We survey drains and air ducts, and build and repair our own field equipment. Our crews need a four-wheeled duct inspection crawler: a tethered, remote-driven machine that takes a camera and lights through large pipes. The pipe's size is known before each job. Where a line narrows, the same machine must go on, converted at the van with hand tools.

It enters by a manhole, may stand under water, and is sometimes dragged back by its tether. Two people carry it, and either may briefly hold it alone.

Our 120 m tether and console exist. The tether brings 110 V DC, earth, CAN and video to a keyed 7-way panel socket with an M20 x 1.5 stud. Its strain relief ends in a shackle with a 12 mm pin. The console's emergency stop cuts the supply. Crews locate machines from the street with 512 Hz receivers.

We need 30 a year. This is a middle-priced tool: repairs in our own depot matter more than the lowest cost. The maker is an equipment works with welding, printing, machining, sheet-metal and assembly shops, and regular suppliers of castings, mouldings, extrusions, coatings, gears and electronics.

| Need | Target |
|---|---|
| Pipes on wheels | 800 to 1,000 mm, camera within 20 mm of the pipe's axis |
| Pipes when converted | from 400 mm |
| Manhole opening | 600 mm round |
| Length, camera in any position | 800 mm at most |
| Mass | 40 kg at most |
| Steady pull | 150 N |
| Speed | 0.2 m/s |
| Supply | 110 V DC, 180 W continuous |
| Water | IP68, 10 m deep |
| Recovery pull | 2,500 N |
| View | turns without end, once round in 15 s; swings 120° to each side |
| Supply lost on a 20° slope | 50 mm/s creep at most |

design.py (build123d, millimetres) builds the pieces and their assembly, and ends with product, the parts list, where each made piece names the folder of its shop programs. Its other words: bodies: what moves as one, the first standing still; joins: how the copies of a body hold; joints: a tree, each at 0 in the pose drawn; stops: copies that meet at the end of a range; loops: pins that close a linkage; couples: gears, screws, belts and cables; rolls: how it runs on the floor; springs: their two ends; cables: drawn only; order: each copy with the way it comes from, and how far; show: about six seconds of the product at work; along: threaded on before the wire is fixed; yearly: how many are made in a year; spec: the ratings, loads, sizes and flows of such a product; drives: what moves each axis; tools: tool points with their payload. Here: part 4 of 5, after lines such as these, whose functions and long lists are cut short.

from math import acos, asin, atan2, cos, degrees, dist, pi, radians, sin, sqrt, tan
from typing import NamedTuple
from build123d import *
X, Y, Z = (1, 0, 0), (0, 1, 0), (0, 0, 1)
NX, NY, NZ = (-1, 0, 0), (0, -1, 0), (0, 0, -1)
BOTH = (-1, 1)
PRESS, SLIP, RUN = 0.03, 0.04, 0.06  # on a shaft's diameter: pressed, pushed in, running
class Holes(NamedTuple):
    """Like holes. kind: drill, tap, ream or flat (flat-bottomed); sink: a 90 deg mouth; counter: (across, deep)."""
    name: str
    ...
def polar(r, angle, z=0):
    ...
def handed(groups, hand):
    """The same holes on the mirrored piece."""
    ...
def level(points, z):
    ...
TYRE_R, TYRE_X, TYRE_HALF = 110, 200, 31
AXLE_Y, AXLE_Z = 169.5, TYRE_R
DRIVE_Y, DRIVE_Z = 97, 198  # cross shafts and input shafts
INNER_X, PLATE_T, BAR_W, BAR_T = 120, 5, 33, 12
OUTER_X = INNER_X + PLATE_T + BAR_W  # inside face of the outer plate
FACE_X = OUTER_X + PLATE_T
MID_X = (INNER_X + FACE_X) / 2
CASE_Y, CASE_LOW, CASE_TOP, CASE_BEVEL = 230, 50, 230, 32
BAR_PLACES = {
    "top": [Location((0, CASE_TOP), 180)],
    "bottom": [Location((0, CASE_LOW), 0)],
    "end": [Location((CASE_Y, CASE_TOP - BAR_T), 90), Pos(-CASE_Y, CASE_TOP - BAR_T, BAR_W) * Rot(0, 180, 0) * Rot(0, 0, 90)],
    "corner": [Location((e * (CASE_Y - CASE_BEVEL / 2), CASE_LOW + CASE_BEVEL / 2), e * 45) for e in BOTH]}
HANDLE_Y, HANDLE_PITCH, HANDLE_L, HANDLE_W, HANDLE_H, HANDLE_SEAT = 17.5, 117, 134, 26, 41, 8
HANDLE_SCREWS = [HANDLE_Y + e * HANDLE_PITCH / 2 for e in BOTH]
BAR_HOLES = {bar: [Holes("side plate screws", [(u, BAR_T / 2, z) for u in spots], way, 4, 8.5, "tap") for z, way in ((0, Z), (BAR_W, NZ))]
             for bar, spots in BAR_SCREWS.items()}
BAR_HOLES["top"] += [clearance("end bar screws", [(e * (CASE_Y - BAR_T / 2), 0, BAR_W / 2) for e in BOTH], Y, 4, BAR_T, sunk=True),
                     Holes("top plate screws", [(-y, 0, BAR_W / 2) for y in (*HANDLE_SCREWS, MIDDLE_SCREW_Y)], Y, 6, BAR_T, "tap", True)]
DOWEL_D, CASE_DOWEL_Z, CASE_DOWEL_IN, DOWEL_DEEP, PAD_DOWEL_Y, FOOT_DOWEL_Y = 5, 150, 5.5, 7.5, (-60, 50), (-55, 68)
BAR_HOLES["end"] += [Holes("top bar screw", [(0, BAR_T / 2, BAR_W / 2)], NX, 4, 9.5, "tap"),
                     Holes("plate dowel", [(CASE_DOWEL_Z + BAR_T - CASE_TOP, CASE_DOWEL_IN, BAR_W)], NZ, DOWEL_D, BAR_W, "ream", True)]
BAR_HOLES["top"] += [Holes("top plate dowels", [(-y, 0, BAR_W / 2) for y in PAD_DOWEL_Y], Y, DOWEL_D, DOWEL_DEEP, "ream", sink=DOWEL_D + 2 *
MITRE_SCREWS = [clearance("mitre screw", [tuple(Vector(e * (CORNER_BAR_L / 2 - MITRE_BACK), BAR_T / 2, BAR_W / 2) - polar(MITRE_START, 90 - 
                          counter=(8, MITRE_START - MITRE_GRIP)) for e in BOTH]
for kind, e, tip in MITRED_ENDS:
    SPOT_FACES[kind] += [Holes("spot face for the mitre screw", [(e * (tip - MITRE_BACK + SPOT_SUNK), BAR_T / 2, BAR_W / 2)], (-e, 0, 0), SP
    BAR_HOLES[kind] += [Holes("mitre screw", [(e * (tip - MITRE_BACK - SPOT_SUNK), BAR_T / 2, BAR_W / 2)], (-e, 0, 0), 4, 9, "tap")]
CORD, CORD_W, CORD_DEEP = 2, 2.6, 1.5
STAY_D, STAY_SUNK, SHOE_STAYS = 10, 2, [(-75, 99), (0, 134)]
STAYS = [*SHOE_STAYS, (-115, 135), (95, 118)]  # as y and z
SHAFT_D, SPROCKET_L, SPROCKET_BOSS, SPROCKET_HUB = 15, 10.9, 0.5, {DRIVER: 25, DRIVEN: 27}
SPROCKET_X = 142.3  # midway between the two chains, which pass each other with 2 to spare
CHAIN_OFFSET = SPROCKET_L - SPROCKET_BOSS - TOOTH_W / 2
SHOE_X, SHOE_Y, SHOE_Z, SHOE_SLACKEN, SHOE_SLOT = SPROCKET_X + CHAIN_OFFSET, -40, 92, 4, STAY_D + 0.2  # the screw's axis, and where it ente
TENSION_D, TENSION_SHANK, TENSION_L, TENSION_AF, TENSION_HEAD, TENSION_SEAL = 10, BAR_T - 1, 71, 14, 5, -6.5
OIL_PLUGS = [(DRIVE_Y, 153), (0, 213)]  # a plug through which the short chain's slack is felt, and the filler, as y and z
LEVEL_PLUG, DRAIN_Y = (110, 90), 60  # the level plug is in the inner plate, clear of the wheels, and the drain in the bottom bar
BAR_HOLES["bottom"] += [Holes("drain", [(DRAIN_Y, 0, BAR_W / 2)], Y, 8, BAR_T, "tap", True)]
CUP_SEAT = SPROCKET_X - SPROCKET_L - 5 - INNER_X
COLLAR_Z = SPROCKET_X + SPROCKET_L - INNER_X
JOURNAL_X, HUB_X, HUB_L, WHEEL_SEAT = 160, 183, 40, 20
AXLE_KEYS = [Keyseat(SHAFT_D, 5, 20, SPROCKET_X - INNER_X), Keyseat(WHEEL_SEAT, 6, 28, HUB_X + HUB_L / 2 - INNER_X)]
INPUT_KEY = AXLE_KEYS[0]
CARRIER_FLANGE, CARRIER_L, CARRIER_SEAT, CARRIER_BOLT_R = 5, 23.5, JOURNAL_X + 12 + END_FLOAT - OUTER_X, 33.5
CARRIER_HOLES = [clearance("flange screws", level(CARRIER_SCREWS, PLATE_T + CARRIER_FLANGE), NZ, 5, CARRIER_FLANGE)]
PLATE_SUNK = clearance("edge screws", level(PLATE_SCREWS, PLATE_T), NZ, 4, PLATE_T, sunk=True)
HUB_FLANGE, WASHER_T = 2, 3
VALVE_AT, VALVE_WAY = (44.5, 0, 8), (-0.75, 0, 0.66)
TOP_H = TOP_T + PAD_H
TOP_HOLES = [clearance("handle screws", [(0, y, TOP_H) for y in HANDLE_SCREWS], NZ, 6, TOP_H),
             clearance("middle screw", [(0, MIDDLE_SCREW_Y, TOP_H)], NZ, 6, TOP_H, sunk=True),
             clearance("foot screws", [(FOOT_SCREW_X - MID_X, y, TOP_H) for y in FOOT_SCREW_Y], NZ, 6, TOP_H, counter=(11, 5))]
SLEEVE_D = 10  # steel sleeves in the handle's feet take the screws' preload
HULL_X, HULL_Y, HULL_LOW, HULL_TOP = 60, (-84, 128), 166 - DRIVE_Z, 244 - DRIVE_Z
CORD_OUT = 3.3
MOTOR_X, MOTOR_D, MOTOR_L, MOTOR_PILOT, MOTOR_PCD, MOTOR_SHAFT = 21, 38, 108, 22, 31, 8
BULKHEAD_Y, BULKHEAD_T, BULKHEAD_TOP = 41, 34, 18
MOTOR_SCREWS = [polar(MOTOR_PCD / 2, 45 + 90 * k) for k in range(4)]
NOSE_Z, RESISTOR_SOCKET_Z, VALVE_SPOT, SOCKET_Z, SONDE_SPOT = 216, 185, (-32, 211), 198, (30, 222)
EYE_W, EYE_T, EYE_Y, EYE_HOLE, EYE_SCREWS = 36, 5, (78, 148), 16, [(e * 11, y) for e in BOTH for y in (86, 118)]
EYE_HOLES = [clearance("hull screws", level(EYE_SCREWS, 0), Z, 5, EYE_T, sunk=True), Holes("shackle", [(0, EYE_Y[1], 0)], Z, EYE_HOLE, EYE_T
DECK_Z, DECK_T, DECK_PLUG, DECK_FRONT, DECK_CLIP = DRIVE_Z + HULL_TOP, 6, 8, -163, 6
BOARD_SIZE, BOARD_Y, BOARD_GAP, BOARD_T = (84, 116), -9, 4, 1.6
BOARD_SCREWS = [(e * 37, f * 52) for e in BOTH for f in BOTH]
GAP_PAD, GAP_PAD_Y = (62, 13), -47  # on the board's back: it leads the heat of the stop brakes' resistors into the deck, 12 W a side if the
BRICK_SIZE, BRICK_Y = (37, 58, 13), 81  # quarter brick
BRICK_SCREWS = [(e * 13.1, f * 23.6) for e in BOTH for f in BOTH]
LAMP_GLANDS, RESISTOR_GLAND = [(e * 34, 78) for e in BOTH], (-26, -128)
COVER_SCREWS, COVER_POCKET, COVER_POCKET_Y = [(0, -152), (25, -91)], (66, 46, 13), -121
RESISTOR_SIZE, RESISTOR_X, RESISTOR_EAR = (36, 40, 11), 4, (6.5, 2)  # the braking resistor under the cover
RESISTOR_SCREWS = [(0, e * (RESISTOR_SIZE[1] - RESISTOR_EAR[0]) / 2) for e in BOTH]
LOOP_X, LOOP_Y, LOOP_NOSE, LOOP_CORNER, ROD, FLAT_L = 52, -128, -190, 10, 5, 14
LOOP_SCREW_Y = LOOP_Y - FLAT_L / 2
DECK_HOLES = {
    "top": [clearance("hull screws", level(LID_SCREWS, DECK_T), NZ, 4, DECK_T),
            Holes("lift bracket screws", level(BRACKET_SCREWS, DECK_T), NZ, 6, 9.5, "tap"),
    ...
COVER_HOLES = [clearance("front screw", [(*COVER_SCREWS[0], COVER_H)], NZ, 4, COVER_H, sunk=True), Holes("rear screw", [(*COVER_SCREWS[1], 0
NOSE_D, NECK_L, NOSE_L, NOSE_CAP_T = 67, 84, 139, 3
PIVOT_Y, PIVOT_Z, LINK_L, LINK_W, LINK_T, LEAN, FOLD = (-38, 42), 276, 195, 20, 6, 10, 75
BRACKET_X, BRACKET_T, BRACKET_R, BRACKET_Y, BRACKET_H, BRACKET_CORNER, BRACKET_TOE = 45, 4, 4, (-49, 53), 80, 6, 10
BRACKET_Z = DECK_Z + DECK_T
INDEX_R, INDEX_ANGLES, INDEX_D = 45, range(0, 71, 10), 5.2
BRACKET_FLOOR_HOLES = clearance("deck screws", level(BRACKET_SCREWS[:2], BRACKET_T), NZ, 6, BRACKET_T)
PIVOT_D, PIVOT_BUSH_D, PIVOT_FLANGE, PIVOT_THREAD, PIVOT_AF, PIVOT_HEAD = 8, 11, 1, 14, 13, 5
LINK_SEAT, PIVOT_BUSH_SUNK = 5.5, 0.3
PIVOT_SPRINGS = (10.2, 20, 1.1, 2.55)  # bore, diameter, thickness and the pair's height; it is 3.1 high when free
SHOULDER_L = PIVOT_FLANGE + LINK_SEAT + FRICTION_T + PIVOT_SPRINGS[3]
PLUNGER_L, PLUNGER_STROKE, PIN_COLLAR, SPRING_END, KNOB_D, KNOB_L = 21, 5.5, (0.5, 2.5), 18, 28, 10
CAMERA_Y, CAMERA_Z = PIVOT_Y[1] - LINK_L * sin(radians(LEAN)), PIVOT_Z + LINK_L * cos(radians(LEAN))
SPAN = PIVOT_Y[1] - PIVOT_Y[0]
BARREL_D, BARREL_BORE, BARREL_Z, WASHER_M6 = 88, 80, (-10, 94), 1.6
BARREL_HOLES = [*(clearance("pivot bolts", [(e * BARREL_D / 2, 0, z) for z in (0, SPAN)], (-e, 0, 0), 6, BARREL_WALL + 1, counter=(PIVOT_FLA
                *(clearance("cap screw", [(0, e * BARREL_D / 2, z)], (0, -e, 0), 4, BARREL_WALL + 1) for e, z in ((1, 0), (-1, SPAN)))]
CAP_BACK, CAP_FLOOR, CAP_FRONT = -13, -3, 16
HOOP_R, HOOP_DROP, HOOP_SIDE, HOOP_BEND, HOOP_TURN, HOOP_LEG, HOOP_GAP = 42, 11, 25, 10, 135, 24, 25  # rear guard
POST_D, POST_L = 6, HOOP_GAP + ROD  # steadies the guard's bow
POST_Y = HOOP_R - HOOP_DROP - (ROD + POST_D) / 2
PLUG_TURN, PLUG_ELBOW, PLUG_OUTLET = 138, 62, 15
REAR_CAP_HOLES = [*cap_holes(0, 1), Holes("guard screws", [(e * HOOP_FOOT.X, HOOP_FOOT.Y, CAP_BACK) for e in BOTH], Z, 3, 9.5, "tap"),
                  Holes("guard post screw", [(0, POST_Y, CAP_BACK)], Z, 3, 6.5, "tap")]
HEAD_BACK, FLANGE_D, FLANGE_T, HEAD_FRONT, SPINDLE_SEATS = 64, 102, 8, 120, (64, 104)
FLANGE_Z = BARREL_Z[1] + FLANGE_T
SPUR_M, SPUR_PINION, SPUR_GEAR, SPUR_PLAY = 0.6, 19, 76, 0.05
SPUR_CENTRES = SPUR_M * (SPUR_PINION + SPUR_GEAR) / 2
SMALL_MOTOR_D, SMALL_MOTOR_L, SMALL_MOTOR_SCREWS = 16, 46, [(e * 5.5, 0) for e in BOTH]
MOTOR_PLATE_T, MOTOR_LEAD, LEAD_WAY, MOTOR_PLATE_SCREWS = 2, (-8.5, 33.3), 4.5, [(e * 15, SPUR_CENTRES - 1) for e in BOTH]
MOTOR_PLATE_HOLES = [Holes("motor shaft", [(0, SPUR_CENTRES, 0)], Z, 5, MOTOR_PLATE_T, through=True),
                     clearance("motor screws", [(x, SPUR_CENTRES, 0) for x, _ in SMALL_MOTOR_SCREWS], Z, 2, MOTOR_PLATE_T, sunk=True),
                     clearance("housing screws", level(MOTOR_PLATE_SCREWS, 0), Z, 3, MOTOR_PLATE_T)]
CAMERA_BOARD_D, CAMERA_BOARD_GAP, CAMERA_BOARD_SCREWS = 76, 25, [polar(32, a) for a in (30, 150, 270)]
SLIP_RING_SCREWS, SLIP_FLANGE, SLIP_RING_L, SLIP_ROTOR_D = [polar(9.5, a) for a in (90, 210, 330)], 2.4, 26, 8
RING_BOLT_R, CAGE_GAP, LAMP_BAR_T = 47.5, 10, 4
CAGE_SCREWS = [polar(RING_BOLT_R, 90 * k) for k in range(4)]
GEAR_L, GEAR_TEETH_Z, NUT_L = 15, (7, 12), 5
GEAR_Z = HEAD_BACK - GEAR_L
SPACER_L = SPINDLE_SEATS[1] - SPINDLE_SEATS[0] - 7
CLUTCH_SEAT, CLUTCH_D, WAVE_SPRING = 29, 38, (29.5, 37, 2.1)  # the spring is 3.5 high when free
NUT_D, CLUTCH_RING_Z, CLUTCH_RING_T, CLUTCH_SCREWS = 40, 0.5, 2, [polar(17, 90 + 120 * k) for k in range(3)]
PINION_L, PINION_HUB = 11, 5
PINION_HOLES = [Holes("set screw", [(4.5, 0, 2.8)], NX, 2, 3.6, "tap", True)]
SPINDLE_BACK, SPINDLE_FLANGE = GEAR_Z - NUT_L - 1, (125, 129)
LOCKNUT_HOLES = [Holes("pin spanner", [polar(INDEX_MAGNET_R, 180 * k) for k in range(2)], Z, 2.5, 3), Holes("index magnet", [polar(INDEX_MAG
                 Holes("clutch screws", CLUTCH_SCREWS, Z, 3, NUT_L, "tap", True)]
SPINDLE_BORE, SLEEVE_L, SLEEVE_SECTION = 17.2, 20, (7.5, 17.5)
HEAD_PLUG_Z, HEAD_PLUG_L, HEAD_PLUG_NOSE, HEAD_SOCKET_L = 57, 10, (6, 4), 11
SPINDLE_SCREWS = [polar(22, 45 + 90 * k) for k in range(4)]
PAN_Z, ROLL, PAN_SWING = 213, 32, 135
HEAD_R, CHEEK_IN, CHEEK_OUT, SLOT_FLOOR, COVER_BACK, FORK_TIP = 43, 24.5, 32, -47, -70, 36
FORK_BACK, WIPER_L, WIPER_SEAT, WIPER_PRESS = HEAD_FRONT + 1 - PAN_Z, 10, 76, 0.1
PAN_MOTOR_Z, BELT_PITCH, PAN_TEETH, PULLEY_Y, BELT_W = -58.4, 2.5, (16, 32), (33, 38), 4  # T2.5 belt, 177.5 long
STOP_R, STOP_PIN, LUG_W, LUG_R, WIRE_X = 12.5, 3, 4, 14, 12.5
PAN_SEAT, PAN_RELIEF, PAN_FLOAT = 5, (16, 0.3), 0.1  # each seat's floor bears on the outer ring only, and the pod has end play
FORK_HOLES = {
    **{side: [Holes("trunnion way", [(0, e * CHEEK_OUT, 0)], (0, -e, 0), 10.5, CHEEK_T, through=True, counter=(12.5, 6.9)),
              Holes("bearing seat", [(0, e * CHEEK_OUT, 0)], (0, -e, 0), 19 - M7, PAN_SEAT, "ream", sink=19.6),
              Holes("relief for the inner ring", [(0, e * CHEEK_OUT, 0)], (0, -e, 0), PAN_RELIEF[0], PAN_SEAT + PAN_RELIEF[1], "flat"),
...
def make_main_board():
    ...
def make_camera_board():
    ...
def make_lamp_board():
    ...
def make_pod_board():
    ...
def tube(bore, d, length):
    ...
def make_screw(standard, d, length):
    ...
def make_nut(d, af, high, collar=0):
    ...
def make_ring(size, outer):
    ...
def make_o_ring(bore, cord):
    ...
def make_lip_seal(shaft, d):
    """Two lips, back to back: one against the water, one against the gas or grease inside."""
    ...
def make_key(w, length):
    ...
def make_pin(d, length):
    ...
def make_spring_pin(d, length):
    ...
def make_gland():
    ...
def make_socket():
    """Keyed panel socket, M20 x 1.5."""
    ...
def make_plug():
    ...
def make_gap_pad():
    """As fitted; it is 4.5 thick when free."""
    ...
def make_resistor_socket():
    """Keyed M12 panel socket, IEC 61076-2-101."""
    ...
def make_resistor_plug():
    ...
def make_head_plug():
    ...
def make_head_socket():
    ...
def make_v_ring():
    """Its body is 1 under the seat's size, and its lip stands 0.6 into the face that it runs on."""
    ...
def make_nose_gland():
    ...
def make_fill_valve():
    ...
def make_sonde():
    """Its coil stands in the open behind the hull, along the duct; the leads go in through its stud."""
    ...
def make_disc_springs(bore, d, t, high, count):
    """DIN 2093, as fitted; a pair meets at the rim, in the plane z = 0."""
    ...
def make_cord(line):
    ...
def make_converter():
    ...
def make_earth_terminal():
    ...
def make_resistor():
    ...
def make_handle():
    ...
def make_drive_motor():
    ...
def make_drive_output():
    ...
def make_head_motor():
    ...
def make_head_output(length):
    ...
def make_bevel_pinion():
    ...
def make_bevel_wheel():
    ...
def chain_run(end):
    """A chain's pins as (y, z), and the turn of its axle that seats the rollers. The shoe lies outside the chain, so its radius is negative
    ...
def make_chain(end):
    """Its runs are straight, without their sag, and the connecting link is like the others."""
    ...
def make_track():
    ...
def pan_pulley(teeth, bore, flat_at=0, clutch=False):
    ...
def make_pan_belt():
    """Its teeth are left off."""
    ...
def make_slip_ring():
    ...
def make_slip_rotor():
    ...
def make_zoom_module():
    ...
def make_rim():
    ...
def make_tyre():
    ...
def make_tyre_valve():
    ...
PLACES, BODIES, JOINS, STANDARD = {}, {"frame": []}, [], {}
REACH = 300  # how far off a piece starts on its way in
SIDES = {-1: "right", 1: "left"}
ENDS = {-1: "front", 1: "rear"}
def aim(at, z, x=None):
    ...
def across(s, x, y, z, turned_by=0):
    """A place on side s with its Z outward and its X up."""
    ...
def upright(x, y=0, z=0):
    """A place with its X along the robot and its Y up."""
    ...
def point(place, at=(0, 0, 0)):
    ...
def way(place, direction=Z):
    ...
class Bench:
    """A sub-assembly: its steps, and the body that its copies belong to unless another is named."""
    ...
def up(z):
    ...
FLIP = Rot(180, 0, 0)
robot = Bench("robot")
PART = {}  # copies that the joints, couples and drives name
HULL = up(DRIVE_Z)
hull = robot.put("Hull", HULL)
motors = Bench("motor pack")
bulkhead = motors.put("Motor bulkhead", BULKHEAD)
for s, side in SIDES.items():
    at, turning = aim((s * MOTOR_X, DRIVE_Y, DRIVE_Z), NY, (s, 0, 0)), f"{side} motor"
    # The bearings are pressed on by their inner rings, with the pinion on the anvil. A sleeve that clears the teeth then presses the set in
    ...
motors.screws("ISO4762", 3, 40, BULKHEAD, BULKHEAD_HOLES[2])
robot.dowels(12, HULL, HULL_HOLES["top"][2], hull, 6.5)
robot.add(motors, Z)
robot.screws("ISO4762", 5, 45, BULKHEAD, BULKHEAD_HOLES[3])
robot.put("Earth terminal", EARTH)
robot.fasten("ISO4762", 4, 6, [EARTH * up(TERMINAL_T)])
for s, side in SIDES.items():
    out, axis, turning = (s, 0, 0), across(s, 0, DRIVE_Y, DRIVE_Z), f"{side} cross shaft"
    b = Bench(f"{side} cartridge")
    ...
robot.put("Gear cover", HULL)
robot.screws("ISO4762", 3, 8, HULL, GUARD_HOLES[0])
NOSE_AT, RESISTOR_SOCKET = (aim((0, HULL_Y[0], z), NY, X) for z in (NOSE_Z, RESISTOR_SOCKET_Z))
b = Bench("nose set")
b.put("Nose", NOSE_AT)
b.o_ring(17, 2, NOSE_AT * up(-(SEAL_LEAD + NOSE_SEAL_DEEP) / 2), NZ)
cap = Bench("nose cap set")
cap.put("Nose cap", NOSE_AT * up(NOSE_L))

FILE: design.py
cap.o_ring(57, 1.5, NOSE_AT * up(NOSE_L - 1.5), NZ)
cap.put("Nose gland", NOSE_AT * up(NOSE_L + NOSE_CAP_T), NZ)
b.add(cap, NY)
robot.put("Resistor socket", RESISTOR_SOCKET)
robot.put("Fill valve", aim((VALVE_SPOT[0], HULL_Y[0], VALVE_SPOT[1]), NY))
robot.add(b, NY)
robot.put("Tether socket", aim((0, HULL_Y[1], SOCKET_Z), Y, X))
robot.put("Sonde", aim((SONDE_SPOT[0], HULL_Y[1], SONDE_SPOT[1]), Y, X))
robot.put("Towing eye", HULL * up(HULL_LOW - EYE_T), NZ)
robot.screws("ISO10642", 5, 10, HULL * up(HULL_LOW - EYE_T), EYE_HOLES[0])
robot.put("Deck cord", up(DECK_Z - CORD_DEEP / 2))

DECK = up(DECK_Z)
b = Bench("deck set")
deck = b.put("Deck", DECK)
for holes in DECK_HOLES["edges"]:
    b.screws("ISO7380", 3, 5, DECK, holes)
at = DECK * Pos(0, BRICK_Y, -DECK_PLUG) * FLIP
b.put("Converter", at)
b.fasten("ISO4762", 3, 20, [at * Pos(x, y, BRICK_SIZE[2]) for x, y in BRICK_SCREWS])
MAIN_BOARD = DECK * Pos(0, BOARD_Y, -DECK_PLUG - BOARD_GAP) * Rot(0, 180, 0)
b.step([b.copy("Spacer 6x4", MAIN_BOARD * Pos(x, y, -BOARD_GAP)) for x, y in BOARD_SCREWS], list(NZ))
b.put("Gap pad", MAIN_BOARD * Pos(0, GAP_PAD_Y, -BOARD_GAP), join=("glue", deck))
b.put("Main board", MAIN_BOARD)
b.fasten("ISO4762", 3, 12, [MAIN_BOARD * Pos(x, y, BOARD_T) for x, y in BOARD_SCREWS])
for x, y in LAMP_GLANDS:
    b.put("Cable gland", DECK * Pos(x, y, DECK_T))
b.put("Cable gland", DECK * Pos(*RESISTOR_GLAND) * FLIP)
at = DECK * Pos(RESISTOR_X, COVER_POCKET_Y, DECK_T)
b.put("Braking resistor", at)
b.fasten("ISO4762", 3, 8, [at * Pos(x, y, RESISTOR_EAR[1]) for x, y in RESISTOR_SCREWS])
b.put("Sloping cover", DECK * up(DECK_T))
b.screws("ISO10642", 4, 30, DECK * up(DECK_T), COVER_HOLES[0])
b.fasten("ISO4762", 4, 12, [DECK * Pos(*COVER_SCREWS[1]) * FLIP])
b.put("Front loop", DECK * Pos(0, LOOP_Y, DECK_T + ROD / 2))
b.fasten("ISO4762", 4, 8, [DECK * Pos(e * LOOP_X, LOOP_SCREW_Y, DECK_T + 0.4 * ROD) for e in BOTH])
robot.add(b, Z)
robot.screws("ISO7380", 4, 12, DECK, DECK_HOLES["top"][0])
robot.put("Resistor plug", RESISTOR_SOCKET, None, path=[[0, -15, 0], [0, 0, -100]])

# ---- side housings
for s, side in SIDES.items():
    out, turning, inside = (s, 0, 0), f"{side} cross shaft", s * MID_X - BAR_W / 2
    case = Bench(f"{side} housing")
    INNER = aim((s * (INNER_X + PLATE_T), 0, AXLE_Z), (-s, 0, 0), (0, -s, 0))
    OUTER = aim((s * OUTER_X, 0, AXLE_Z), out, (0, s, 0))
    drive = across(s, INNER_X, DRIVE_Y, DRIVE_Z)
    axles = {e: across(s, INNER_X, e * AXLE_Y, AXLE_Z, chain_run(e)[1]) for e in ENDS}
    plate = case.put(f"Inner plate {side}", INNER)
    case.put("Shaft bush", drive, join=("press", plate))
    case.put("Seal face", drive, NZ, join=("glue", plate))
    at = across(s, INNER_X, *LEVEL_PLUG) * FLIP
    case.put("Sealing washer", at)
    case.fasten("ISO7380", 5, 6, [at * up(1)])
    case.put("Housing cord", upright(s * (INNER_X + PLATE_T - CORD_DEEP / 2), 0, AXLE_Z), (0, 0, s))
    for at in axles.values():
        case.put("Bearing cup", at, join=("press", plate))
    for kind in ("bottom", "corner", "end", "top"):
        for place in BAR_PLACES[kind]:
            name = case.put(f"{kind.capitalize()} bar" + f" {side}" * (kind == "bottom"), upright(inside) * place, (0, 0, s * way(place)[2]))
            if kind == "end":
                at = across(s, INNER_X + 1.5, point(place)[0] * (1 - CASE_DOWEL_IN / CASE_Y), CASE_DOWEL_Z)
                case.put("Pin 5x40", at, join=("press", name))
    case.dowels(12, upright(inside) * BAR_PLACES["top"][0], BAR_HOLES["top"][-1], name, 6.5)
    case.screws("ISO10642", 4, 12, INNER, handed([PLATE_SUNK], -s)[0])
    case.screws("ISO10642", 4, 20, upright(inside) * BAR_PLACES["top"][0], BAR_HOLES["top"][2])
    for place in BAR_PLACES["corner"]:
        for holes in MITRE_SCREWS:
            case.screws("ISO7380", 4, 12, upright(inside) * place, holes)
    at = Pos(s * MID_X, DRAIN_Y, CASE_LOW) * FLIP
    case.put("Drain washer", at)
    case.fasten("ISO4017", 8, 12, [at * up(WASHER_M6)])
    b, at = Bench(f"{side} tension screw set"), Pos(s * SHOE_X, SHOE_Y, CASE_LOW) * FLIP
    b.put("Tension screw", at)
    b.o_ring(7, 1.5, at * up(TENSION_SEAL + 1.05), NZ)
    case.add(b, NZ)
    at = Pos(s * SHOE_X, SHOE_Y, CASE_LOW + BAR_T)
    case.put("Washer M8 small", at, travel=TENSION_L)
    case.put("Lock nut M8", at * up(WASHER_M6), travel=TENSION_L)  # drawn snug: the screw turns stiffly from below, and stays where it is set
    case.put("Tension shoe", upright(s * SHOE_X), Y, travel=40)
    case.step([case.copy("Stay", across(s, INNER_X + PLATE_T - STAY_SUNK, y, z)) for y, z in STAYS], list(out))
    rows = {1: up(SPROCKET_X - SPROCKET_L - INNER_X), -1: up(COLLAR_Z) * FLIP}  # the rear chain runs inside, the front one outside
    b = Bench(f"{side} input set", turning)
    b.put("Input shaft", drive)
    b.key(INPUT_KEY, drive)
    for e in (1, -1):
        PART[side, e, "driver"] = b.put("Sprocket", drive * rows[e], (0, 0, e))
    for z, source in ((4.05, NZ), (OUTER_X - INNER_X + 1.05, Z)):
        b.o_ring(12, 1.5, drive * up(z), source)
    case.add(b, out)
    for e, at in reversed(axles.items()):
        b, rolling = Bench(f"{ENDS[e]} {side} axle set"), f"{ENDS[e]} {side} wheel"
        PART[side, e, "axle"] = b.put("Axle", at, body=rolling)
        b.key(AXLE_KEYS[0], at, rolling)
        PART[side, e, "sprocket"] = b.put("Axle sprocket", at * rows[e], (0, 0, -e), rolling)
        JOINS.append([b.bearing("6802", at * up(CUP_SEAT), NZ, None, rolling), PART[side, e, "axle"], "press"])
        b.o_ring(9, 1.5, at * up(3.05), NZ, rolling)
        case.add(b, out)
        PART[side, e, "chain"] = case.put(f"{ENDS[e].capitalize()} chain", upright(s * (SPROCKET_X - e * CHAIN_OFFSET)), None, in_place="threaded")
    b = Bench(f"{side} outer plate set")
    plate = b.put(f"Outer plate {side}", OUTER)
    b.put("Shaft bush", drive * up(FACE_X - INNER_X) * FLIP, join=("press", plate))
    b.put("Housing cord", upright(s * (OUTER_X + CORD_DEEP / 2), 0, AXLE_Z), (0, 0, -s))
    for at in (across(s, FACE_X, y, z) for y, z in OIL_PLUGS):
        b.put("Sealing washer", at)
        b.fasten("ISO7380", 5, 6, [at * up(1)])
    case.add(b, out)
    case.screws("ISO10642", 4, 12, OUTER, handed([PLATE_SUNK], s)[0])
    for e in ENDS:
        b, at = Bench(f"{ENDS[e]} {side} carrier set"), across(s, OUTER_X, e * AXLE_Y, AXLE_Z)
        carrier = b.put("Seal carrier", at)
        JOINS.append([b.bearing("6005", at * up(JOURNAL_X - OUTER_X), NZ, carrier, f"{ENDS[e]} {side} wheel"), PART[side, e, "axle"], "press"])
        b.put("Lip seal 25x35", at * up(CARRIER_SEAT + 2), join=("press", carrier))
        b.o_ring(51, 1.5, at * up(2.65), NZ)
        case.add(b, out)
        case.screws("ISO4762", 5, 10, at, CARRIER_HOLES[0])
    robot.add(case, out)
    at = Pos(s * MID_X, 0, CASE_TOP)
    robot.put(f"Top plate {side}", at)
    robot.screws("ISO10642", 6, 30, at, TOP_HOLES[1])
    robot.screws("ISO4762", 6, 25, at, handed(TOP_HOLES, s)[2])
    robot.put("Handle", at * Pos(0, HANDLE_Y, TOP_H))
    for piece, z in (("Handle sleeve", 0), ("Washer M6", HANDLE_SEAT)):
        robot.step([robot.copy(piece, at * Pos(0, y, TOP_H + z)) for y in HANDLE_SCREWS], list(Z))
    robot.fasten("ISO4762", 6, 40, [at * Pos(0, y, TOP_H + HANDLE_SEAT + WASHER_M6) for y in HANDLE_SCREWS])
    for e, at in axles.items():
        b, middle = Bench(f"{ENDS[e]} {side} wheel set", f"{ENDS[e]} {side} wheel"), across(s, TYRE_X, e * AXLE_Y, AXLE_Z, 170)
        wheel = [b.copy(piece, middle) for piece in ("Tyre", "Rim")] + [b.copy("Tyre valve", middle * aim(VALVE_AT, VALVE_WAY))]
        b.step(wheel, None)
        PART[side, e, "tyre"] = wheel[0]
        b.put("Hub", at * up(HUB_X - INNER_X), NZ, join=("press", wheel[1]))
        JOINS.append([wheel[2], wheel[1], "press"])  # the valve belongs to the inner tube, whose air holds it in the rim's hole
        robot.key(AXLE_KEYS[1], at, b.body)
        robot.add(b, out)
        robot.put("Hub washer", at * up(HUB_X + HUB_L - INNER_X), body=b.body)
        robot.fasten("ISO4017", 8, 20, [at * up(HUB_X + HUB_L + WASHER_T - INNER_X)], b.body)

# ---- camera pod and head
CAMERA = aim((0, CAMERA_Y, CAMERA_Z), NY, X)
SPINDLE_AT = CAMERA * Rot(0, 0, -ROLL)
HEAD = SPINDLE_AT * up(PAN_Z)
pod_set = Bench("pod set", "pod")
pod = pod_set.put("Pod", HEAD)
for face, kind in ((LENS_FACE, "Lens"), *((f, "LED") for f in FACETS)):
    at = HEAD * face.location
    if kind == "LED":
        pod_set.put("Pod LED board", at * up(-LED_POCKET_DEEP), join=("glue", pod))
    pod_set.put(f"{kind} window", at * up(-WINDOW_T), join=("glue", pod))
    pod_set.put(f"{kind} frame", at * up(-WINDOW_T), join=("press", pod))
b, at = Bench("module set", "pod"), HEAD * up(POD_BACK - GASKET_GAP - POD_LID_T)
b.put("Pod lid", at)
b.put("Pod gasket", HEAD * up(POD_BACK - (GASKET_GAP + GASKET_T) / 2))
b.put("Zoom module", HEAD * up(POD_BACK))
b.screws("ISO4762", 2.5, 8, at, POD_LID_HOLES[0]._replace(at=level(MODULE_SCREWS, 0)))
pod_set.add(b, way(HEAD, NZ))
pod_set.screws("ISO4762", 2.5, 8, at, POD_LID_HOLES[0]._replace(at=level(POD_SCREWS, 0)))

head = Bench("head set", "head")
fork = head.put("Fork", HEAD)
head.put("Wiper ring", HEAD * up(FORK_BACK), NZ, join=("press", fork))
b = Bench("spindle set", "head")
spindle = b.put("Spindle", SPINDLE_AT)
b.o_ring(31, 1.5, SPINDLE_AT * up(SPINDLE_FLANGE[1] + 3.05))
head.add(b, way(HEAD, NZ))
head.fasten("ISO4762", 3, 10, [SPINDLE_AT * aim((x, y, SPINDLE_FLANGE[0]), NZ) for x, y, _ in SPINDLE_SCREWS])
PAN_MOTOR = HEAD * aim((0, CHEEK_OUT - 2, PAN_MOTOR_Z), Y, X)
PART["pan motor"] = [head.copy("Pan gearmotor", PAN_MOTOR), head.copy("Pan gearmotor output", PAN_MOTOR, "pan motor")]
head.step(PART["pan motor"], way(HEAD, NY))
head.screws("ISO10642", 2, 5, HEAD, FORK_HOLES["drive"][-1])
head.add(pod_set, way(HEAD))
CHEEKS = {e: HEAD * aim((0, 0, 0), (0, e, 0), (-e, 0, 0)) for e in BOTH}
for e, at in CHEEKS.items():
    head.o_ring(10, 1.5, at * up(CHEEK_OUT - PAN_SEAT - PAN_RELIEF[1] - 0.8))
    PART["trunnion", e] = head.put("Trunnion" if e < 0 else "Drive trunnion", at, body="pod", join=("press", pod, head.bearing("6800", at * up(CHEEK_OUT - PAN_SEAT), Z, fork, "pod")))
at = CHEEKS[-1] * up(PULLEY_Y[0]) * Rot(0, 0, 90)
PART["stop"] = head.put("Stop collar", at, body="pod", join=("press", PART["trunnion", -1]))
head.put("Index magnet", at * Pos(STOP_HOLES[1].at[0][0], 0), body="pod", join=("glue", PART["stop"]))
head.put("Home sensor", CHEEKS[-1] * Pos(0, -HOME_R - HOME_SENSOR[1] / 2, CHEEK_OUT), join=("glue", fork))
PART["stop pins"] = [head.put("Pin 3x8", HEAD * aim((x, y + 5, z), NY), join=("press", fork)) for x, y, z in FORK_HOLES["cable"][-1].at]
head.put("Clutch washer", CHEEKS[1] * up(PULLEY_Y[0]), body="pod")
PART["pod pulley"] = head.put("Pod pulley", CHEEKS[1] * up(PULLEY_Y[0]), body="pod")
head.put("Clutch plate", CHEEKS[1] * up(PULLEY_FLOOR), body="pod")
head.put("Pan clutch spring", CHEEKS[1] * up(PULLEY_FLOOR + PAN_CLUTCH_T), body="pod")
head.fasten("ISO7380", 5, 8, [CHEEKS[1] * up(CLUTCH_END + PAN_ADJUST)], "pod")
PART["motor pulley"] = head.put("Motor pulley", PAN_MOTOR * up(PULLEY_Y[0] - CHEEK_OUT + 2), body="pan motor", join=("glue", PART["pan motor"][1]))  # the flat drives it, retaining compound keeps it on
PART["pan belt"] = head.put("Pan belt", HEAD * aim((0, PULLEY_Y[0] + 0.5, 0), Y, Z), None, in_place="wound")
for at in CHEEKS.values():
    head.put("Cheek gasket", at * up(CHEEK_OUT - (GASKET_T - GASKET_GAP) / 2))
    head.put("Cheek cover", at)
    head.screws("ISO4762", 2.5, 6, at, CHEEK_COVER_HOLES[0])

# ---- camera barrel, cage and lamps
camera = Bench("camera set", "camera")
housing = camera.put("Bearing housing", CAMERA)
rings = [camera.bearing("6805", CAMERA * up(SPINDLE_SEATS[0]), NZ, housing, "head")]
camera.put("Bearing spacer", CAMERA * up(SPINDLE_SEATS[1] - SPACER_L), body="head")
rings += [camera.bearing("6805", CAMERA * up(SPINDLE_SEATS[1]), Z, housing, "head")]
JOINS += [[ring, spindle, "press"] for ring in rings]
camera.put("Lip seal 28x40", CAMERA * up(HEAD_FRONT - 7.5), join=("press", housing))
camera.o_ring(77, 2, CAMERA * up(69.35), NZ)
b, at = Bench("rotation motor set", "camera"), CAMERA * up(HEAD_BACK - MOTOR_PLATE_T)
b.put("Motor plate", at)
PINION_AT = CAMERA * Pos(0, SPUR_CENTRES, HEAD_BACK - MOTOR_PLATE_T - 0.5 - PINION_L) * Rot(0, 0, 180 / SPUR_PINION - 90 + SPUR_GEAR / SPUR_PINION * ((90 + ROLL) % (360 / SPUR_GEAR)))
PART["rotation motor"] = [b.copy("Rotation gearmotor", CAMERA * Pos(0, SPUR_CENTRES, HEAD_BACK) * FLIP), b.copy("Rotation gearmotor output", PINION_AT * up(PINION_L + 0.5 + MOTOR_PLATE_T) * FLIP, "rotation motor")]
b.step(PART["rotation motor"], way(CAMERA))
b.screws("ISO10642", 2, 5, at, MOTOR_PLATE_HOLES[1])
PART["pinion"] = b.put("Pinion", PINION_AT, NZ, "rotation motor")
b.fasten("ISO4026", 2, 3, [PINION_AT * aim((4, 0, PINION_HOLES[0].at[0][2]), X)], "rotation motor")
camera.add(b, way(CAMERA, NZ))
camera.screws("ISO4762", 3, 10, at, MOTOR_PLATE_HOLES[2])
camera.add(head, way(CAMERA))
b, at = Bench("gear set", "head"), SPINDLE_AT * up(GEAR_Z)
b.put("Clutch sleeve", at)
PART["gear"] = b.put("Spindle gear", at, NZ)
b.put("Rotation clutch spring", at * up(CLUTCH_RING_Z + CLUTCH_RING_T), NZ)
b.put("Clutch ring", at * up(CLUTCH_RING_Z), NZ)
camera.add(b, way(CAMERA, NZ))
nut = camera.put("Locknut", at * up(-NUT_L), NZ, "head")
camera.put("Index magnet", at * up(-NUT_L) * Pos(LOCKNUT_HOLES[1].at[0]), NZ, "head", ("glue", nut))
camera.fasten("ISO4026", 3, 6, [at * aim(p, NZ) for p in level(CLUTCH_SCREWS, -NUT_L)], "head")
CAMERA_BOARD = CAMERA * up(HEAD_BACK - CAMERA_BOARD_GAP) * Rot(0, 180, 0)
camera.step([camera.copy("Spacer 6x25", CAMERA_BOARD * Pos(x, y, -CAMERA_BOARD_GAP)) for x, y, _ in CAMERA_BOARD_SCREWS], way(CAMERA, NZ))
b, at = Bench("camera board set", "camera"), CAMERA_BOARD * up(BOARD_T)
b.put("Camera board", CAMERA_BOARD)
slip = [b.copy("Slip ring", at), b.copy("Slip ring rotor", at, "head")]
b.step(slip, way(at))
b.fasten("ISO4762", 2.5, 6, [at * Pos(p) for p in level(SLIP_RING_SCREWS, SLIP_FLANGE)])
b.step([b.copy("Nut M2.5", CAMERA_BOARD * aim(p, NZ)) for p in SLIP_RING_SCREWS], way(at, NZ))
sleeve = b.put("Coupling sleeve", SPINDLE_AT * up(SPINDLE_BACK), body="head", join=("press", slip[1], spindle))
b.put("Head plug", SPINDLE_AT * up(HEAD_PLUG_Z), body="head", join=("press", sleeve))
b.put("Head socket", SPINDLE_AT * up(HEAD_PLUG_Z + HEAD_PLUG_L), body="head")
camera.add(b, way(CAMERA, NZ))
camera.fasten("ISO4762", 3, 35, [at * Pos(p) for p in CAMERA_BOARD_SCREWS])

cage, at = Bench("cage", "camera"), CAMERA * up(FLANGE_Z + CAGE_GAP)
ring = cage.put("Cage ring", at)
bars = [cage.put("Cage bar", at * Rot(0, 0, 45 + 90 * k) * Pos(CAGE_R, 0, CAGE_RING_T), join=("weld", ring)) for k in range(4)]  # TIG, in a jig
cage.put("Cage hoop", CAMERA * up(CAGE_HOOP_Z), None, join=("weld", *bars))
cage.steps.insert(1, {**cage.steps.pop(), "from": way(CAMERA), "travel": REACH})
camera.step([camera.copy("Spacer 6x10", CAMERA * Pos(x, y, FLANGE_Z)) for x, y, _ in CAGE_SCREWS], way(CAMERA))
camera.add(cage, way(CAMERA))
camera.fasten("ISO4762", 3, 25, [CAMERA * aim(p, NZ) for p in level(CAGE_SCREWS, BARREL_Z[1])])

camera.put("Barrel", CAMERA, NZ)
b = Bench("rear cap set", "camera")
b.put("Rear cap", CAMERA)
b.o_ring(77, 2, CAMERA * up(10.35))
b.step([b.copy("Spacer 6x25", CAMERA * Pos(x, y, z - HOOP_GAP)) for x, y, z in REAR_CAP_HOLES[-2].at], way(CAMERA, NZ))
guard, post = Bench("guard set", "camera"), CAMERA * Pos(0, POST_Y, CAP_BACK - POST_L)
bow = guard.put("Rear guard", CAMERA * Pos(0, -HOOP_DROP, CAP_BACK - HOOP_GAP - ROD / 2))
guard.put("Guard post", post, join=("weld", bow))  # TIG, in a jig
b.add(guard, way(CAMERA, NZ))
b.fasten("ISO4762", 3, 35, [post * FLIP])
b.fasten("ISO4762", 3, 35, [CAMERA * aim((x, y, z - HOOP_GAP - 0.4 * ROD), NZ) for x, y, z in REAR_CAP_HOLES[-2].at])
PLUG = CAMERA * up(CAP_BACK) * FLIP * Rot(0, 0, PLUG_TURN)
b.put("Camera socket", PLUG)
b.put("Camera plug", PLUG)
camera.add(b, way(CAMERA, NZ))
for holes in BARREL_HOLES[2:]:
    camera.screws("ISO7380", 4, 8, CAMERA, holes)

lights, at = Bench("light set", "camera"), CAMERA * up(BARREL_Z[1] - LAMP_BAR_T)
lights.put("Lamp bar", at)
LAMPS = {s: CAMERA * Pos(s * LAMP_X, -LAMP_DROP, BARREL_Z[1]) for s in SIDES}
for s, lamp in LAMPS.items():
    b = Bench(f"{SIDES[s]} lamp", "camera")
    b.put("Lamp shell", lamp)
    b.put("Lamp board", lamp * up(LAMP_WEB[1]))
    b.put("Reflector", lamp * up(LAMP_WEB[1] + BOARD_T))
    b.fasten("ISO4762", 3, 12, [lamp * up(LAMP_WEB[1] + BOARD_T + REFLECTOR[-1][1])])
    b.o_ring(67, 2, lamp * up(GLASS_Z - GLASS_SEAL / 2))
    b.put("Lamp glass", lamp * up(GLASS_Z))
    b.put("Bezel", lamp * up(LAMP_L - BEZEL_L))
    cap = Bench(f"{SIDES[s]} lamp cap set", "camera")
    cap.put("Lamp cap", lamp)
    cap.o_ring(71, 1.5, lamp * up(LAMP_CAP_T + 1.1))
    cap.put("Cable gland", lamp * Pos(0, LAMP_GLAND_Y) * FLIP)
    b.add(cap, way(lamp, NZ))
    lights.add(b, way(lamp))
lights.screws("ISO4762", 5, 12, at, LAMP_BAR_HOLES[1])
camera.add(lights, NZ)
camera.screws("ISO4762", 3, 12, at, LAMP_BAR_HOLES[0])
for s in SIDES:
    for z in (0, SPAN):
        camera.put("Washer M6 large", CAMERA * aim((s * (BRACKET_X - WASHER_M6), 0, z), (s, 0, 0)), travel=20)

# ---- lift
def pivot(bench, at, body):
    """A pivot bolt goes in with its springs and washer on it."""
    b = Bench(f"pivot set {len(PLACES.get('Pivot bolt', ())) + 1}", body)
    b.put("Pivot bolt", at)
    b.put("Pivot springs", at * up(SHOULDER_L - PIVOT_SPRINGS[3] / 2), NZ)
    b.put("Friction washer", at * up(PIVOT_FLANGE + LINK_SEAT), NZ)
    bench.add(b, way(at), PIVOT_THREAD + SHOULDER_L + 5)


lifts = {s: Bench(f"{side} lift set") for s, side in SIDES.items()}
for s, side in SIDES.items():
    lifts[s].put(f"Lift bracket {side}", up(BRACKET_Z))
LINKS_AT = {(s, e): across(s, BRACKET_X, y, PIVOT_Z, LEAN) for s in SIDES for e, y in zip(ENDS, PIVOT_Y)}
for (s, e), at in LINKS_AT.items():
    indexed = (s, e) == (-1, 1)
    b = Bench(f"{ENDS[e]} {SIDES[s]} link set", f"{ENDS[e]} {SIDES[s]} link")
    PART[s, e, "link"] = link = b.put("Index link" if indexed else "Link", at * up(PIVOT_FLANGE))
    for u in (0, LINK_L):
        b.put("Pivot bush", at * Pos(u, 0), NZ, join=("press", link))
    if indexed:
        plunger, PLUNGER = Bench("plunger set", "plunger"), at * Pos(INDEX_R, 0, PIVOT_FLANGE)
        plunger.put("Plunger body", PLUNGER, body=b.body)
        plunger.put("Plunger spring", PLUNGER * up(PIN_COLLAR[1]), NZ, b.body)
        plunger.put("Plunger pin", PLUNGER, NZ)
        plunger.put("Knob", PLUNGER * up(PLUNGER_L))
        b.add(plunger, NX)
    lifts[s].add(b, (s, 0, 0))
    pivot(lifts[s], at, "frame")
    lifts[s].put("Lock nut M6", at * up(-BRACKET_T) * FLIP)
for s, lift in lifts.items():
    robot.add(lift, Z)
    robot.screws("ISO4017", 6, 12, up(BRACKET_Z), handed([BRACKET_FLOOR_HOLES], -s)[0])
robot.add(camera, Z)
for at in LINKS_AT.values():
    pivot(robot, at * Pos(LINK_L, 0), "camera")


def placed(piece, shape):
    return [place * shape for place in PLACES[piece]]


if __name__ == "__main__":
    assembly = Compound(children=[
        *placed("Hull", make_hull()),  # Hull
        *placed("Motor bulkhead", make_motor_bulkhead()),  # Motor bulkhead
        *placed("Bearing 6901 outer ring", make_ring("6901", True)),  # Bearing 6901 outer ring
        *placed("Bearing 6901 inner ring", make_ring("6901", False)),  # Bearing 6901 inner ring
        *placed("Pinion spacer", make_pinion_spacer()),  # Pinion spacer
        *placed("Drive gearmotor", make_drive_motor()),  # Drive gearmotor
        *placed("Drive gearmotor output", make_drive_output()),  # Drive gearmotor output
        *placed("Cap screw M3x20", make_screw("ISO4762", 3, 20)),  # Cap screw M3x20
        *placed("Bevel pinion", make_bevel_pinion()),  # Bevel pinion
        *placed("Pinion shim", make_pinion_shim()),  # Pinion shim
        *placed("Spring pin 3x12", make_spring_pin(3, 12)),  # Spring pin 3x12
        *placed("Cap screw M3x40", make_screw("ISO4762", 3, 40)),  # Cap screw M3x40
        *placed("Pin 5x12", make_pin(5, 12)),  # Pin 5x12
        *placed("Cap screw M5x45", make_screw("ISO4762", 5, 45)),  # Cap screw M5x45
        *placed("Earth terminal", make_earth_terminal()),  # Earth terminal
        *placed("Cap screw M4x6", make_screw("ISO4762", 4, 6)),  # Cap screw M4x6
        *placed("Cartridge", make_cartridge()),  # Cartridge
        *placed("Bearing 6002 outer ring", make_ring("6002", True)),  # Bearing 6002 outer ring
        *placed("Bearing 6002 inner ring", make_ring("6002", False)),  # Bearing 6002 inner ring
        *placed("Cross shaft", make_cross_shaft()),  # Cross shaft
        *placed("Lip seal 18x32", make_lip_seal(18, 32)),  # Lip seal 18x32
        *placed("Cartridge shim", make_cartridge_shim()),  # Cartridge shim
        *placed("O-ring 37x2", make_o_ring(37, 2)),  # O-ring 37x2
        *placed("Bevel wheel", make_bevel_wheel()),  # Bevel wheel

        *placed("Pin 4x24", make_pin(4, 24)),  # Pin 4x24
        *placed("Countersunk screw M3x16", make_screw("ISO10642", 3, 16)),  # Countersunk screw M3x16
        *placed("Rail spacer", make_rail_spacer()),  # Rail spacer
        *placed("Rail right", make_rail_right()),  # Rail right
        *placed("Cap screw M6x35", make_screw("ISO4762", 6, 35)),  # Cap screw M6x35
        *placed("Wear strip", make_wear_strip()),  # Wear strip
        *placed("Cap screw M4x30", make_screw("ISO4762", 4, 30)),  # Cap screw M4x30
        *placed("Key 5x10", make_key(5, 10)),  # Key 5x10
        *placed("Track wheel", make_track_wheel()),  # Track wheel
        *placed("O-ring 18x2", make_o_ring(18, 2)),  # O-ring 18x2
        *placed("V-ring", make_v_ring()),  # V-ring
        *placed("Coupling disc", make_coupling_disc()),  # Coupling disc
        *placed("Set screw M5x10", make_screw("ISO4026", 5, 10)),  # Set screw M5x10
        *placed("Idler", make_idler()),  # Idler
        *placed("Bearing 6201 outer ring", make_ring("6201", True)),  # Bearing 6201 outer ring
        *placed("Bearing 6201 inner ring", make_ring("6201", False)),  # Bearing 6201 inner ring
        *placed("Idler stub", make_idler_stub()),  # Idler stub
        *placed("Washer M6 large", tube(6.4, 18, WASHER_M6)),  # Washer M6 large
        *placed("Button screw M6x10", make_screw("ISO7380", 6, 10)),  # Button screw M6x10
        *placed("End plate", make_end_plate()),  # End plate
        *placed("Cap screw M6x16", make_screw("ISO4762", 6, 16)),  # Cap screw M6x16
        *placed("Cap screw M8x45", make_screw("ISO4762", 8, 45)),  # Cap screw M8x45
        *placed("Track", make_track()),  # Track
        *placed("Rail left", make_rail_left()),  # Rail left
        *placed("Gear cover", make_gear_cover()),  # Gear cover
        *placed("Nose", make_nose()),  # Nose
        *placed("O-ring 17x2", make_o_ring(17, 2)),  # O-ring 17x2
        *placed("Nose cap", make_nose_cap()),  # Nose cap
        *placed("O-ring 57x1.5", make_o_ring(57, 1.5)),  # O-ring 57x1.5
        *placed("Nose gland", make_nose_gland()),  # Nose gland
        *placed("Resistor socket", make_resistor_socket()),  # Resistor socket
        *placed("Resistor plug", make_resistor_plug()),  # Resistor plug
        *placed("Cable gland", make_gland()),  # Cable gland
        *placed("Fill valve", make_fill_valve()),  # Fill valve
        *placed("Tether socket", make_socket()),  # Tether socket
        *placed("Sonde", make_sonde()),  # Sonde
        *placed("Towing eye", make_towing_eye()),  # Towing eye
        *placed("Countersunk screw M5x10", make_screw("ISO10642", 5, 10)),  # Countersunk screw M5x10
        *placed("Deck cord", make_cord(room(CORD_OUT))),  # Deck cord
        *placed("Deck", make_deck()),  # Deck
        *placed("Converter", make_converter()),  # Converter
        *placed("Spacer 6x4", tube(3.2, 6, 4)),  # Spacer 6x4
        *placed("Gap pad", make_gap_pad()),  # Gap pad
        *placed("Main board", make_main_board()),  # Main board
        *placed("Cap screw M3x12", make_screw("ISO4762", 3, 12)),  # Cap screw M3x12
        *placed("Braking resistor", make_resistor()),  # Braking resistor
        *placed("Cap screw M3x8", make_screw("ISO4762", 3, 8)),  # Cap screw M3x8
        *placed("Sloping cover", make_sloping_cover()),  # Sloping cover
        *placed("Countersunk screw M4x30", make_screw("ISO10642", 4, 30)),  # Countersunk screw M4x30
        *placed("Cap screw M4x12", make_screw("ISO4762", 4, 12)),  # Cap screw M4x12
        *placed("Front loop", make_front_loop()),  # Front loop
        *placed("Cap screw M4x8", make_screw("ISO4762", 4, 8)),  # Cap screw M4x8
        *placed("Button screw M4x12", make_screw("ISO7380", 4, 12)),  # Button screw M4x12
        *placed("Button screw M3x5", make_screw("ISO7380", 3, 5)),  # Button screw M3x5
        *placed("Inner plate right", make_inner_plate_right()),  # Inner plate right
        *placed("Shaft bush", make_shaft_bush()),  # Shaft bush
        *placed("Seal face", make_seal_face()),  # Seal face
        *placed("Housing cord", make_cord(case_cord_line())),  # Housing cord
        *placed("Bearing cup", make_bearing_cup()),  # Bearing cup
        *placed("Bearing 6802 outer ring", make_ring("6802", True)),  # Bearing 6802 outer ring
        *placed("Bearing 6802 inner ring", make_ring("6802", False)),  # Bearing 6802 inner ring
        *placed("Bottom bar right", make_bottom_bar_right()),  # Bottom bar right
        *placed("Corner bar", make_corner_bar()),  # Corner bar
        *placed("End bar", make_end_bar()),  # End bar
        *placed("Pin 5x40", make_pin(5, 40)),  # Pin 5x40
        *placed("Top bar", make_top_bar()),  # Top bar
        *placed("Countersunk screw M4x12", make_screw("ISO10642", 4, 12)),  # Countersunk screw M4x12
        *placed("Countersunk screw M4x20", make_screw("ISO10642", 4, 20)),  # Countersunk screw M4x20
        *placed("Drain washer", tube(8.4, 16, WASHER_M6)),  # Drain washer
        *placed("Hex bolt M8x12", make_screw("ISO4017", 8, 12)),  # Hex bolt M8x12
        *placed("Tension screw", make_tension_screw()),  # Tension screw
        *placed("O-ring 7x1.5", make_o_ring(7, 1.5)),  # O-ring 7x1.5
        *placed("Washer M8 small", tube(8.4, 15, WASHER_M6)),  # Washer M8 small
        *placed("Lock nut M8", make_nut(8, 13, 6.8, 2.4)),  # Lock nut M8
        *placed("Tension shoe", make_tension_shoe()),  # Tension shoe
        *placed("Stay", make_stay()),  # Stay
        *placed("Input shaft", make_input_shaft()),  # Input shaft
        *placed("Key 5x20", make_key(5, 20)),  # Key 5x20
        *placed("Sprocket", make_sprocket()),  # Sprocket
        *placed("O-ring 12x1.5", make_o_ring(12, 1.5)),  # O-ring 12x1.5
        *placed("Axle", make_axle()),  # Axle
        *placed("Axle sprocket", make_axle_sprocket()),  # Axle sprocket
        *placed("O-ring 9x1.5", make_o_ring(9, 1.5)),  # O-ring 9x1.5
        *placed("Front chain", make_chain(-1)),  # Front chain
        *placed("Rear chain", make_chain(1)),  # Rear chain
        *placed("Outer plate right", make_outer_plate_right()),  # Outer plate right
        *placed("Sealing washer", tube(5.3, 10, 1)),  # Sealing washer
        *placed("Button screw M5x6", make_screw("ISO7380", 5, 6)),  # Button screw M5x6
        *placed("Seal carrier", make_seal_carrier()),  # Seal carrier
        *placed("Bearing 6005 outer ring", make_ring("6005", True)),  # Bearing 6005 outer ring
        *placed("Bearing 6005 inner ring", make_ring("6005", False)),  # Bearing 6005 inner ring
        *placed("Lip seal 25x35", make_lip_seal(25, 35)),  # Lip seal 25x35
        *placed("O-ring 51x1.5", make_o_ring(51, 1.5)),  # O-ring 51x1.5
        *placed("Cap screw M5x10", make_screw("ISO4762", 5, 10)),  # Cap screw M5x10
        *placed("Top plate right", make_top_plate_right()),  # Top plate right
        *placed("Countersunk screw M6x30", make_screw("ISO10642", 6, 30)),  # Countersunk screw M6x30
        *placed("Cap screw M6x25", make_screw("ISO4762", 6, 25)),  # Cap screw M6x25
        *placed("Handle", make_handle()),  # Handle
        *placed("Handle sleeve", tube(6.4, SLEEVE_D, HANDLE_SEAT)),  # Handle sleeve
        *placed("Cap screw M6x40", make_screw("ISO4762", 6, 40)),  # Cap screw M6x40
        *placed("Tyre", make_tyre()),  # Tyre
        *placed("Rim", make_rim()),  # Rim
        *placed("Tyre valve", make_tyre_valve()),  # Tyre valve
        *placed("Hub", make_hub()),  # Hub
        *placed("Key 6x28", make_key(6, 28)),  # Key 6x28
        *placed("Hub washer", make_hub_washer()),  # Hub washer
        *placed("Hex bolt M8x20", make_screw("ISO4017", 8, 20)),  # Hex bolt M8x20
        *placed("Inner plate left", make_inner_plate_left()),  # Inner plate left
        *placed("Bottom bar left", make_bottom_bar_left()),  # Bottom bar left
        *placed("Outer plate left", make_outer_plate_left()),  # Outer plate left
        *placed("Top plate left", make_top_plate_left()),  # Top plate left
        *placed("Pod", make_pod()),  # Pod
        *placed("Lens window", sheet_piece(pane(LENS_WINDOW), WINDOW_T)),  # Lens window
        *placed("Lens frame", make_lens_frame()),  # Lens frame
        *placed("Pod LED board", make_pod_board()),  # Pod LED board
        *placed("LED window", sheet_piece(pane(LED_WINDOW), WINDOW_T)),  # LED window
        *placed("LED frame", make_led_frame()),  # LED frame
        *placed("Pod lid", make_pod_lid()),  # Pod lid
        *placed("Pod gasket", make_pod_gasket()),  # Pod gasket
        *placed("Zoom module", make_zoom_module()),  # Zoom module
        *placed("Cap screw M2.5x8", make_screw("ISO4762", 2.5, 8)),  # Cap screw M2.5x8
        *placed("Fork", make_fork()),  # Fork
        *placed("Wiper ring", make_wiper_ring()),  # Wiper ring
        *placed("Spindle", make_spindle()),  # Spindle
        *placed("O-ring 31x1.5", make_o_ring(31, 1.5)),  # O-ring 31x1.5
        *placed("Cap screw M3x10", make_screw("ISO4762", 3, 10)),  # Cap screw M3x10
        *placed("Pan gearmotor", make_head_motor()),  # Pan gearmotor
        *placed("Pan gearmotor output", make_head_output(8)),  # Pan gearmotor output
        *placed("Countersunk screw M2x5", make_screw("ISO10642", 2, 5)),  # Countersunk screw M2x5
        *placed("O-ring 10x1.5", make_o_ring(10, 1.5)),  # O-ring 10x1.5
        *placed("Bearing 6800 outer ring", make_ring("6800", True)),  # Bearing 6800 outer ring
        *placed("Bearing 6800 inner ring", make_ring("6800", False)),  # Bearing 6800 inner ring
        *placed("Trunnion", make_trunnion()),  # Trunnion
        *placed("Drive trunnion", make_drive_trunnion()),  # Drive trunnion
        *placed("Home sensor", sheet_piece(rounded(HOME_SENSOR[:2], 0.3), HOME_SENSOR[2])),  # Home sensor
        *placed("Stop collar", make_stop_collar()),  # Stop collar
        *placed("Pin 3x8", make_pin(3, 8)),  # Pin 3x8
        *placed("Clutch washer", make_clutch_washer()),  # Clutch washer
        *placed("Clutch plate", make_clutch_plate()),  # Clutch plate
        *placed("Friction washer", make_friction_washer()),  # Friction washer
        *placed("Pod pulley", pan_pulley(PAN_TEETH[1], PULLEY_SEAT, clutch=True)),  # Pod pulley
        *placed("Pan clutch spring", make_disc_springs(*PAN_SPRING, 1)),  # Pan clutch spring
        *placed("Button screw M5x8", make_screw("ISO7380", 5, 8)),  # Button screw M5x8
        *placed("Motor pulley", pan_pulley(PAN_TEETH[0], 3 + SLIP, 1 + SLIP / 2)),  # Motor pulley
        *placed("Pan belt", make_pan_belt()),  # Pan belt
        *placed("Cheek gasket", make_cheek_gasket()),  # Cheek gasket
        *placed("Cheek cover", make_cheek_cover()),  # Cheek cover
        *placed("Cap screw M2.5x6", make_screw("ISO4762", 2.5, 6)),  # Cap screw M2.5x6
        *placed("Bearing housing", make_bearing_housing()),  # Bearing housing
        *placed("Bearing 6805 outer ring", make_ring("6805", True)),  # Bearing 6805 outer ring
        *placed("Bearing 6805 inner ring", make_ring("6805", False)),  # Bearing 6805 inner ring
        *placed("Bearing spacer", make_bearing_spacer()),  # Bearing spacer
        *placed("Lip seal 28x40", make_lip_seal(28, 40)),  # Lip seal 28x40
        *placed("O-ring 77x2", make_o_ring(77, 2)),  # O-ring 77x2
        *placed("Motor plate", make_motor_plate()),  # Motor plate
        *placed("Rotation gearmotor", make_head_motor()),  # Rotation gearmotor
        *placed("Rotation gearmotor output", make_head_output(13)),  # Rotation gearmotor output
        *placed("Pinion", make_pinion()),  # Pinion
        *placed("Set screw M2x3", make_screw("ISO4026", 2, 3)),  # Set screw M2x3
        *placed("Spindle gear", make_spindle_gear()),  # Spindle gear
        *placed("Index magnet", sheet_piece(disc(3), 2)),  # Index magnet
        *placed("Locknut", make_locknut()),  # Locknut
        *placed("Clutch sleeve", make_clutch_sleeve()),  # Clutch sleeve
        *placed("Rotation clutch spring", tube(*WAVE_SPRING)),  # Rotation clutch spring
        *placed("Clutch ring", make_clutch_ring()),  # Clutch ring
        *placed("Set screw M3x6", make_screw("ISO4026", 3, 6)),  # Set screw M3x6
        *placed("Coupling sleeve", tube(*SLEEVE_SECTION, SLEEVE_L)),  # Coupling sleeve
        *placed("Head plug", make_head_plug()),  # Head plug
        *placed("Head socket", make_head_socket()),  # Head socket
        *placed("Spacer 6x25", tube(3.2, 6, 25)),  # Spacer 6x25
        *placed("Camera board", make_camera_board()),  # Camera board
        *placed("Slip ring", make_slip_ring()),  # Slip ring
        *placed("Slip ring rotor", make_slip_rotor()),  # Slip ring rotor
        *placed("Nut M2.5", make_nut(2.5, 5, 2)),  # Nut M2.5
        *placed("Cap screw M3x35", make_screw("ISO4762", 3, 35)),  # Cap screw M3x35
        *placed("Cage ring", make_cage_ring()),  # Cage ring
        *placed("Cage bar", make_cage_bar()),  # Cage bar
        *placed("Cage hoop", make_cage_hoop()),  # Cage hoop
        *placed("Spacer 6x10", tube(3.2, 6, 10)),  # Spacer 6x10
        *placed("Cap screw M3x25", make_screw("ISO4762", 3, 25)),  # Cap screw M3x25
        *placed("Barrel", make_barrel()),  # Barrel
        *placed("Rear cap", make_rear_cap()),  # Rear cap
        *placed("Rear guard", make_rear_guard()),  # Rear guard
        *placed("Guard post", make_guard_post()),  # Guard post
        *placed("Camera socket", make_socket()),  # Camera socket
        *placed("Camera plug", make_plug()),  # Camera plug
        *placed("Button screw M4x8", make_screw("ISO7380", 4, 8)),  # Button screw M4x8
        *placed("Lamp bar", make_lamp_bar()),  # Lamp bar
        *placed("Lamp shell", make_lamp_shell()),  # Lamp shell
        *placed("Lamp board", make_lamp_board()),  # Lamp board
        *placed("Reflector", make_reflector()),  # Reflector
        *placed("O-ring 67x2", make_o_ring(67, 2)),  # O-ring 67x2
        *placed("Lamp glass", sheet_piece(disc(GLASS_D), GLASS_T)),  # Lamp glass
        *placed("Bezel", make_bezel()),  # Bezel
        *placed("Lamp cap", make_lamp_cap()),  # Lamp cap
        *placed("O-ring 71x1.5", make_o_ring(71, 1.5)),  # O-ring 71x1.5
        *placed("Cap screw M5x12", make_screw("ISO4762", 5, 12)),  # Cap screw M5x12
        *placed("Washer M6", tube(6.4, 12, WASHER_M6)),  # Washer M6
        *placed("Lift bracket right", make_lift_bracket_right()),  # Lift bracket right
        *placed("Lift bracket left", make_lift_bracket_left()),  # Lift bracket left
        *placed("Link", make_link()),  # Link
        *placed("Pivot bush", make_pivot_bush()),  # Pivot bush
        *placed("Pivot bolt", make_pivot_bolt()),  # Pivot bolt
        *placed("Pivot springs", make_disc_springs(*PIVOT_SPRINGS, 2)),  # Pivot springs
        *placed("Lock nut M6", make_nut(6, 10, 5.2, 1.8)),  # Lock nut M6
        *placed("Index link", make_index_link()),  # Index link
        *placed("Plunger body", make_plunger_body()),  # Plunger body
        *placed("Plunger spring", make_plunger_spring()),  # Plunger spring
        *placed("Plunger pin", make_plunger_pin()),  # Plunger pin
        *placed("Knob", make_knob()),  # Knob
        *placed("Hex bolt M6x12", make_screw("ISO4017", 6, 12)),  # Hex bolt M6x12
    ])


def threads(turned_threads=(), holes=()):
    """The threads by which a piece screws into another."""
    return {"threads": [{"male": t.male, "d": t.d, "pitch": t.pitch, "from": [0, 0, t.z0], "to": [0, 0, t.z1]} for t in turned_threads]
            + [{"male": False, "d": h.d, "pitch": h.pitch, "from": list(p), "to": list(Vector(p) + Vector(h.along) * h.depth)} for h in holes for p in h.at]}


def made(name, material, finish, **more):
    return {name: {"folder": name.lower().replace(" ", "_"), "material": material, "finish": finish, **more}}


def bought(names, sold_as, finish, material, grams=None, **more):
    """One article; the pieces of a unit are listed with their masses."""
    masses = names if isinstance(names, dict) else {names: grams}
    return {name: {"bought": sold_as, "finish": finish, "material": material, **({"grams": g} if g else {}), **more} for name, g in masses.items()}


def hinge(name, on, at, axis, moves=None, **more):
    return {"name": name, "type": "hinge", "on": on, "moves": moves or name, "at": list(at), "axis": list(axis), **more}


def cable(d, finish, *runs):
    """runs: (body, place, points in that place's coordinates)."""
    route = [(body, point(place, p)) for body, place, points in runs for p in points]
    ahead = lambda k: Vector(route[min(k + 1, len(route) - 1)][1]) - Vector(route[k][1])
    heading = lambda k: sum((ahead(i).normalized() for i in (k - 1, k) if 0 <= i < len(route) - 1), Vector()).normalized()
    return {"d": d, "finish": finish, "through": [[body, p, [round(v, 3) for v in heading(k)]] for k, (body, p) in enumerate(route)]}


ALU, STAINLESS, FREE_STAINLESS, STEEL, BRASS, BRONZE, ACETAL = "aluminium 6061-T6", "stainless steel 304", "stainless steel 303", "mild steel S235", "brass C360", "phosphor bronze", "acetal (POM)"
SPRING_STAINLESS = "stainless spring steel 301"
SATIN, YELLOW_ZINC, BLACK_ANODISED = "aluminium", "#8c7238 zinc steel", "#1c1c1e anodised aluminium"
WORLD, WHEEL = Location(), "pneumatic wheel 2.50-4 on a pressed steel rim, 30 mm hub tube"
MOTOR_THREADS = threads(holes=[Holes("screws", MOTOR_SCREWS, NZ, 3, 8)])
SMALL_MOTOR_THREADS = threads(holes=[Holes("screws", level(SMALL_MOTOR_SCREWS, 0), NZ, 2, 4)])
PLUG_Z = DECK_Z - DECK_PLUG - BOARD_GAP - BOARD_T - 3  # the height of the main board's plugs
BRICK_Z, BOARD_FACE = DECK_Z - DECK_PLUG - BRICK_SIZE[2], HEAD_BACK - CAMERA_BOARD_GAP
MOTOR_TAIL, GLAND_L, WAY_Z = BULKHEAD_Y - MOTOR_L + 5, 22, PAN_MOTOR_Z - 1.6
THROUGH_FORK = [(2, 0, -78), (9, 0, -72.5), (WIRE_X, 0, -67), (WIRE_X, -2, WAY_Z - 2), (WIRE_X, -7, WAY_Z), (WIRE_X, -30, WAY_Z)]
TWISTS = ("black rubber", "red rubber")
MOTOR_LOOP = [(43, -50, DRIVE_Z), (43, 0, DRIVE_Z), (43, 9.5, 207.5), (43, 0, 217), (43, -45, 218), (42, -58, 221), (34, -66, 225)]


def coil(centre, r, start, turns, z0, z1):
    """A service loop: points every eighth of a turn, anticlockwise if turns is positive."""
    count = round(8 * abs(turns))
    return [tuple(Vector(centre) + polar(r, start + 360 * turns * k / count, z0 + (z1 - z0) * k / count)) for k in range(count + 1)]
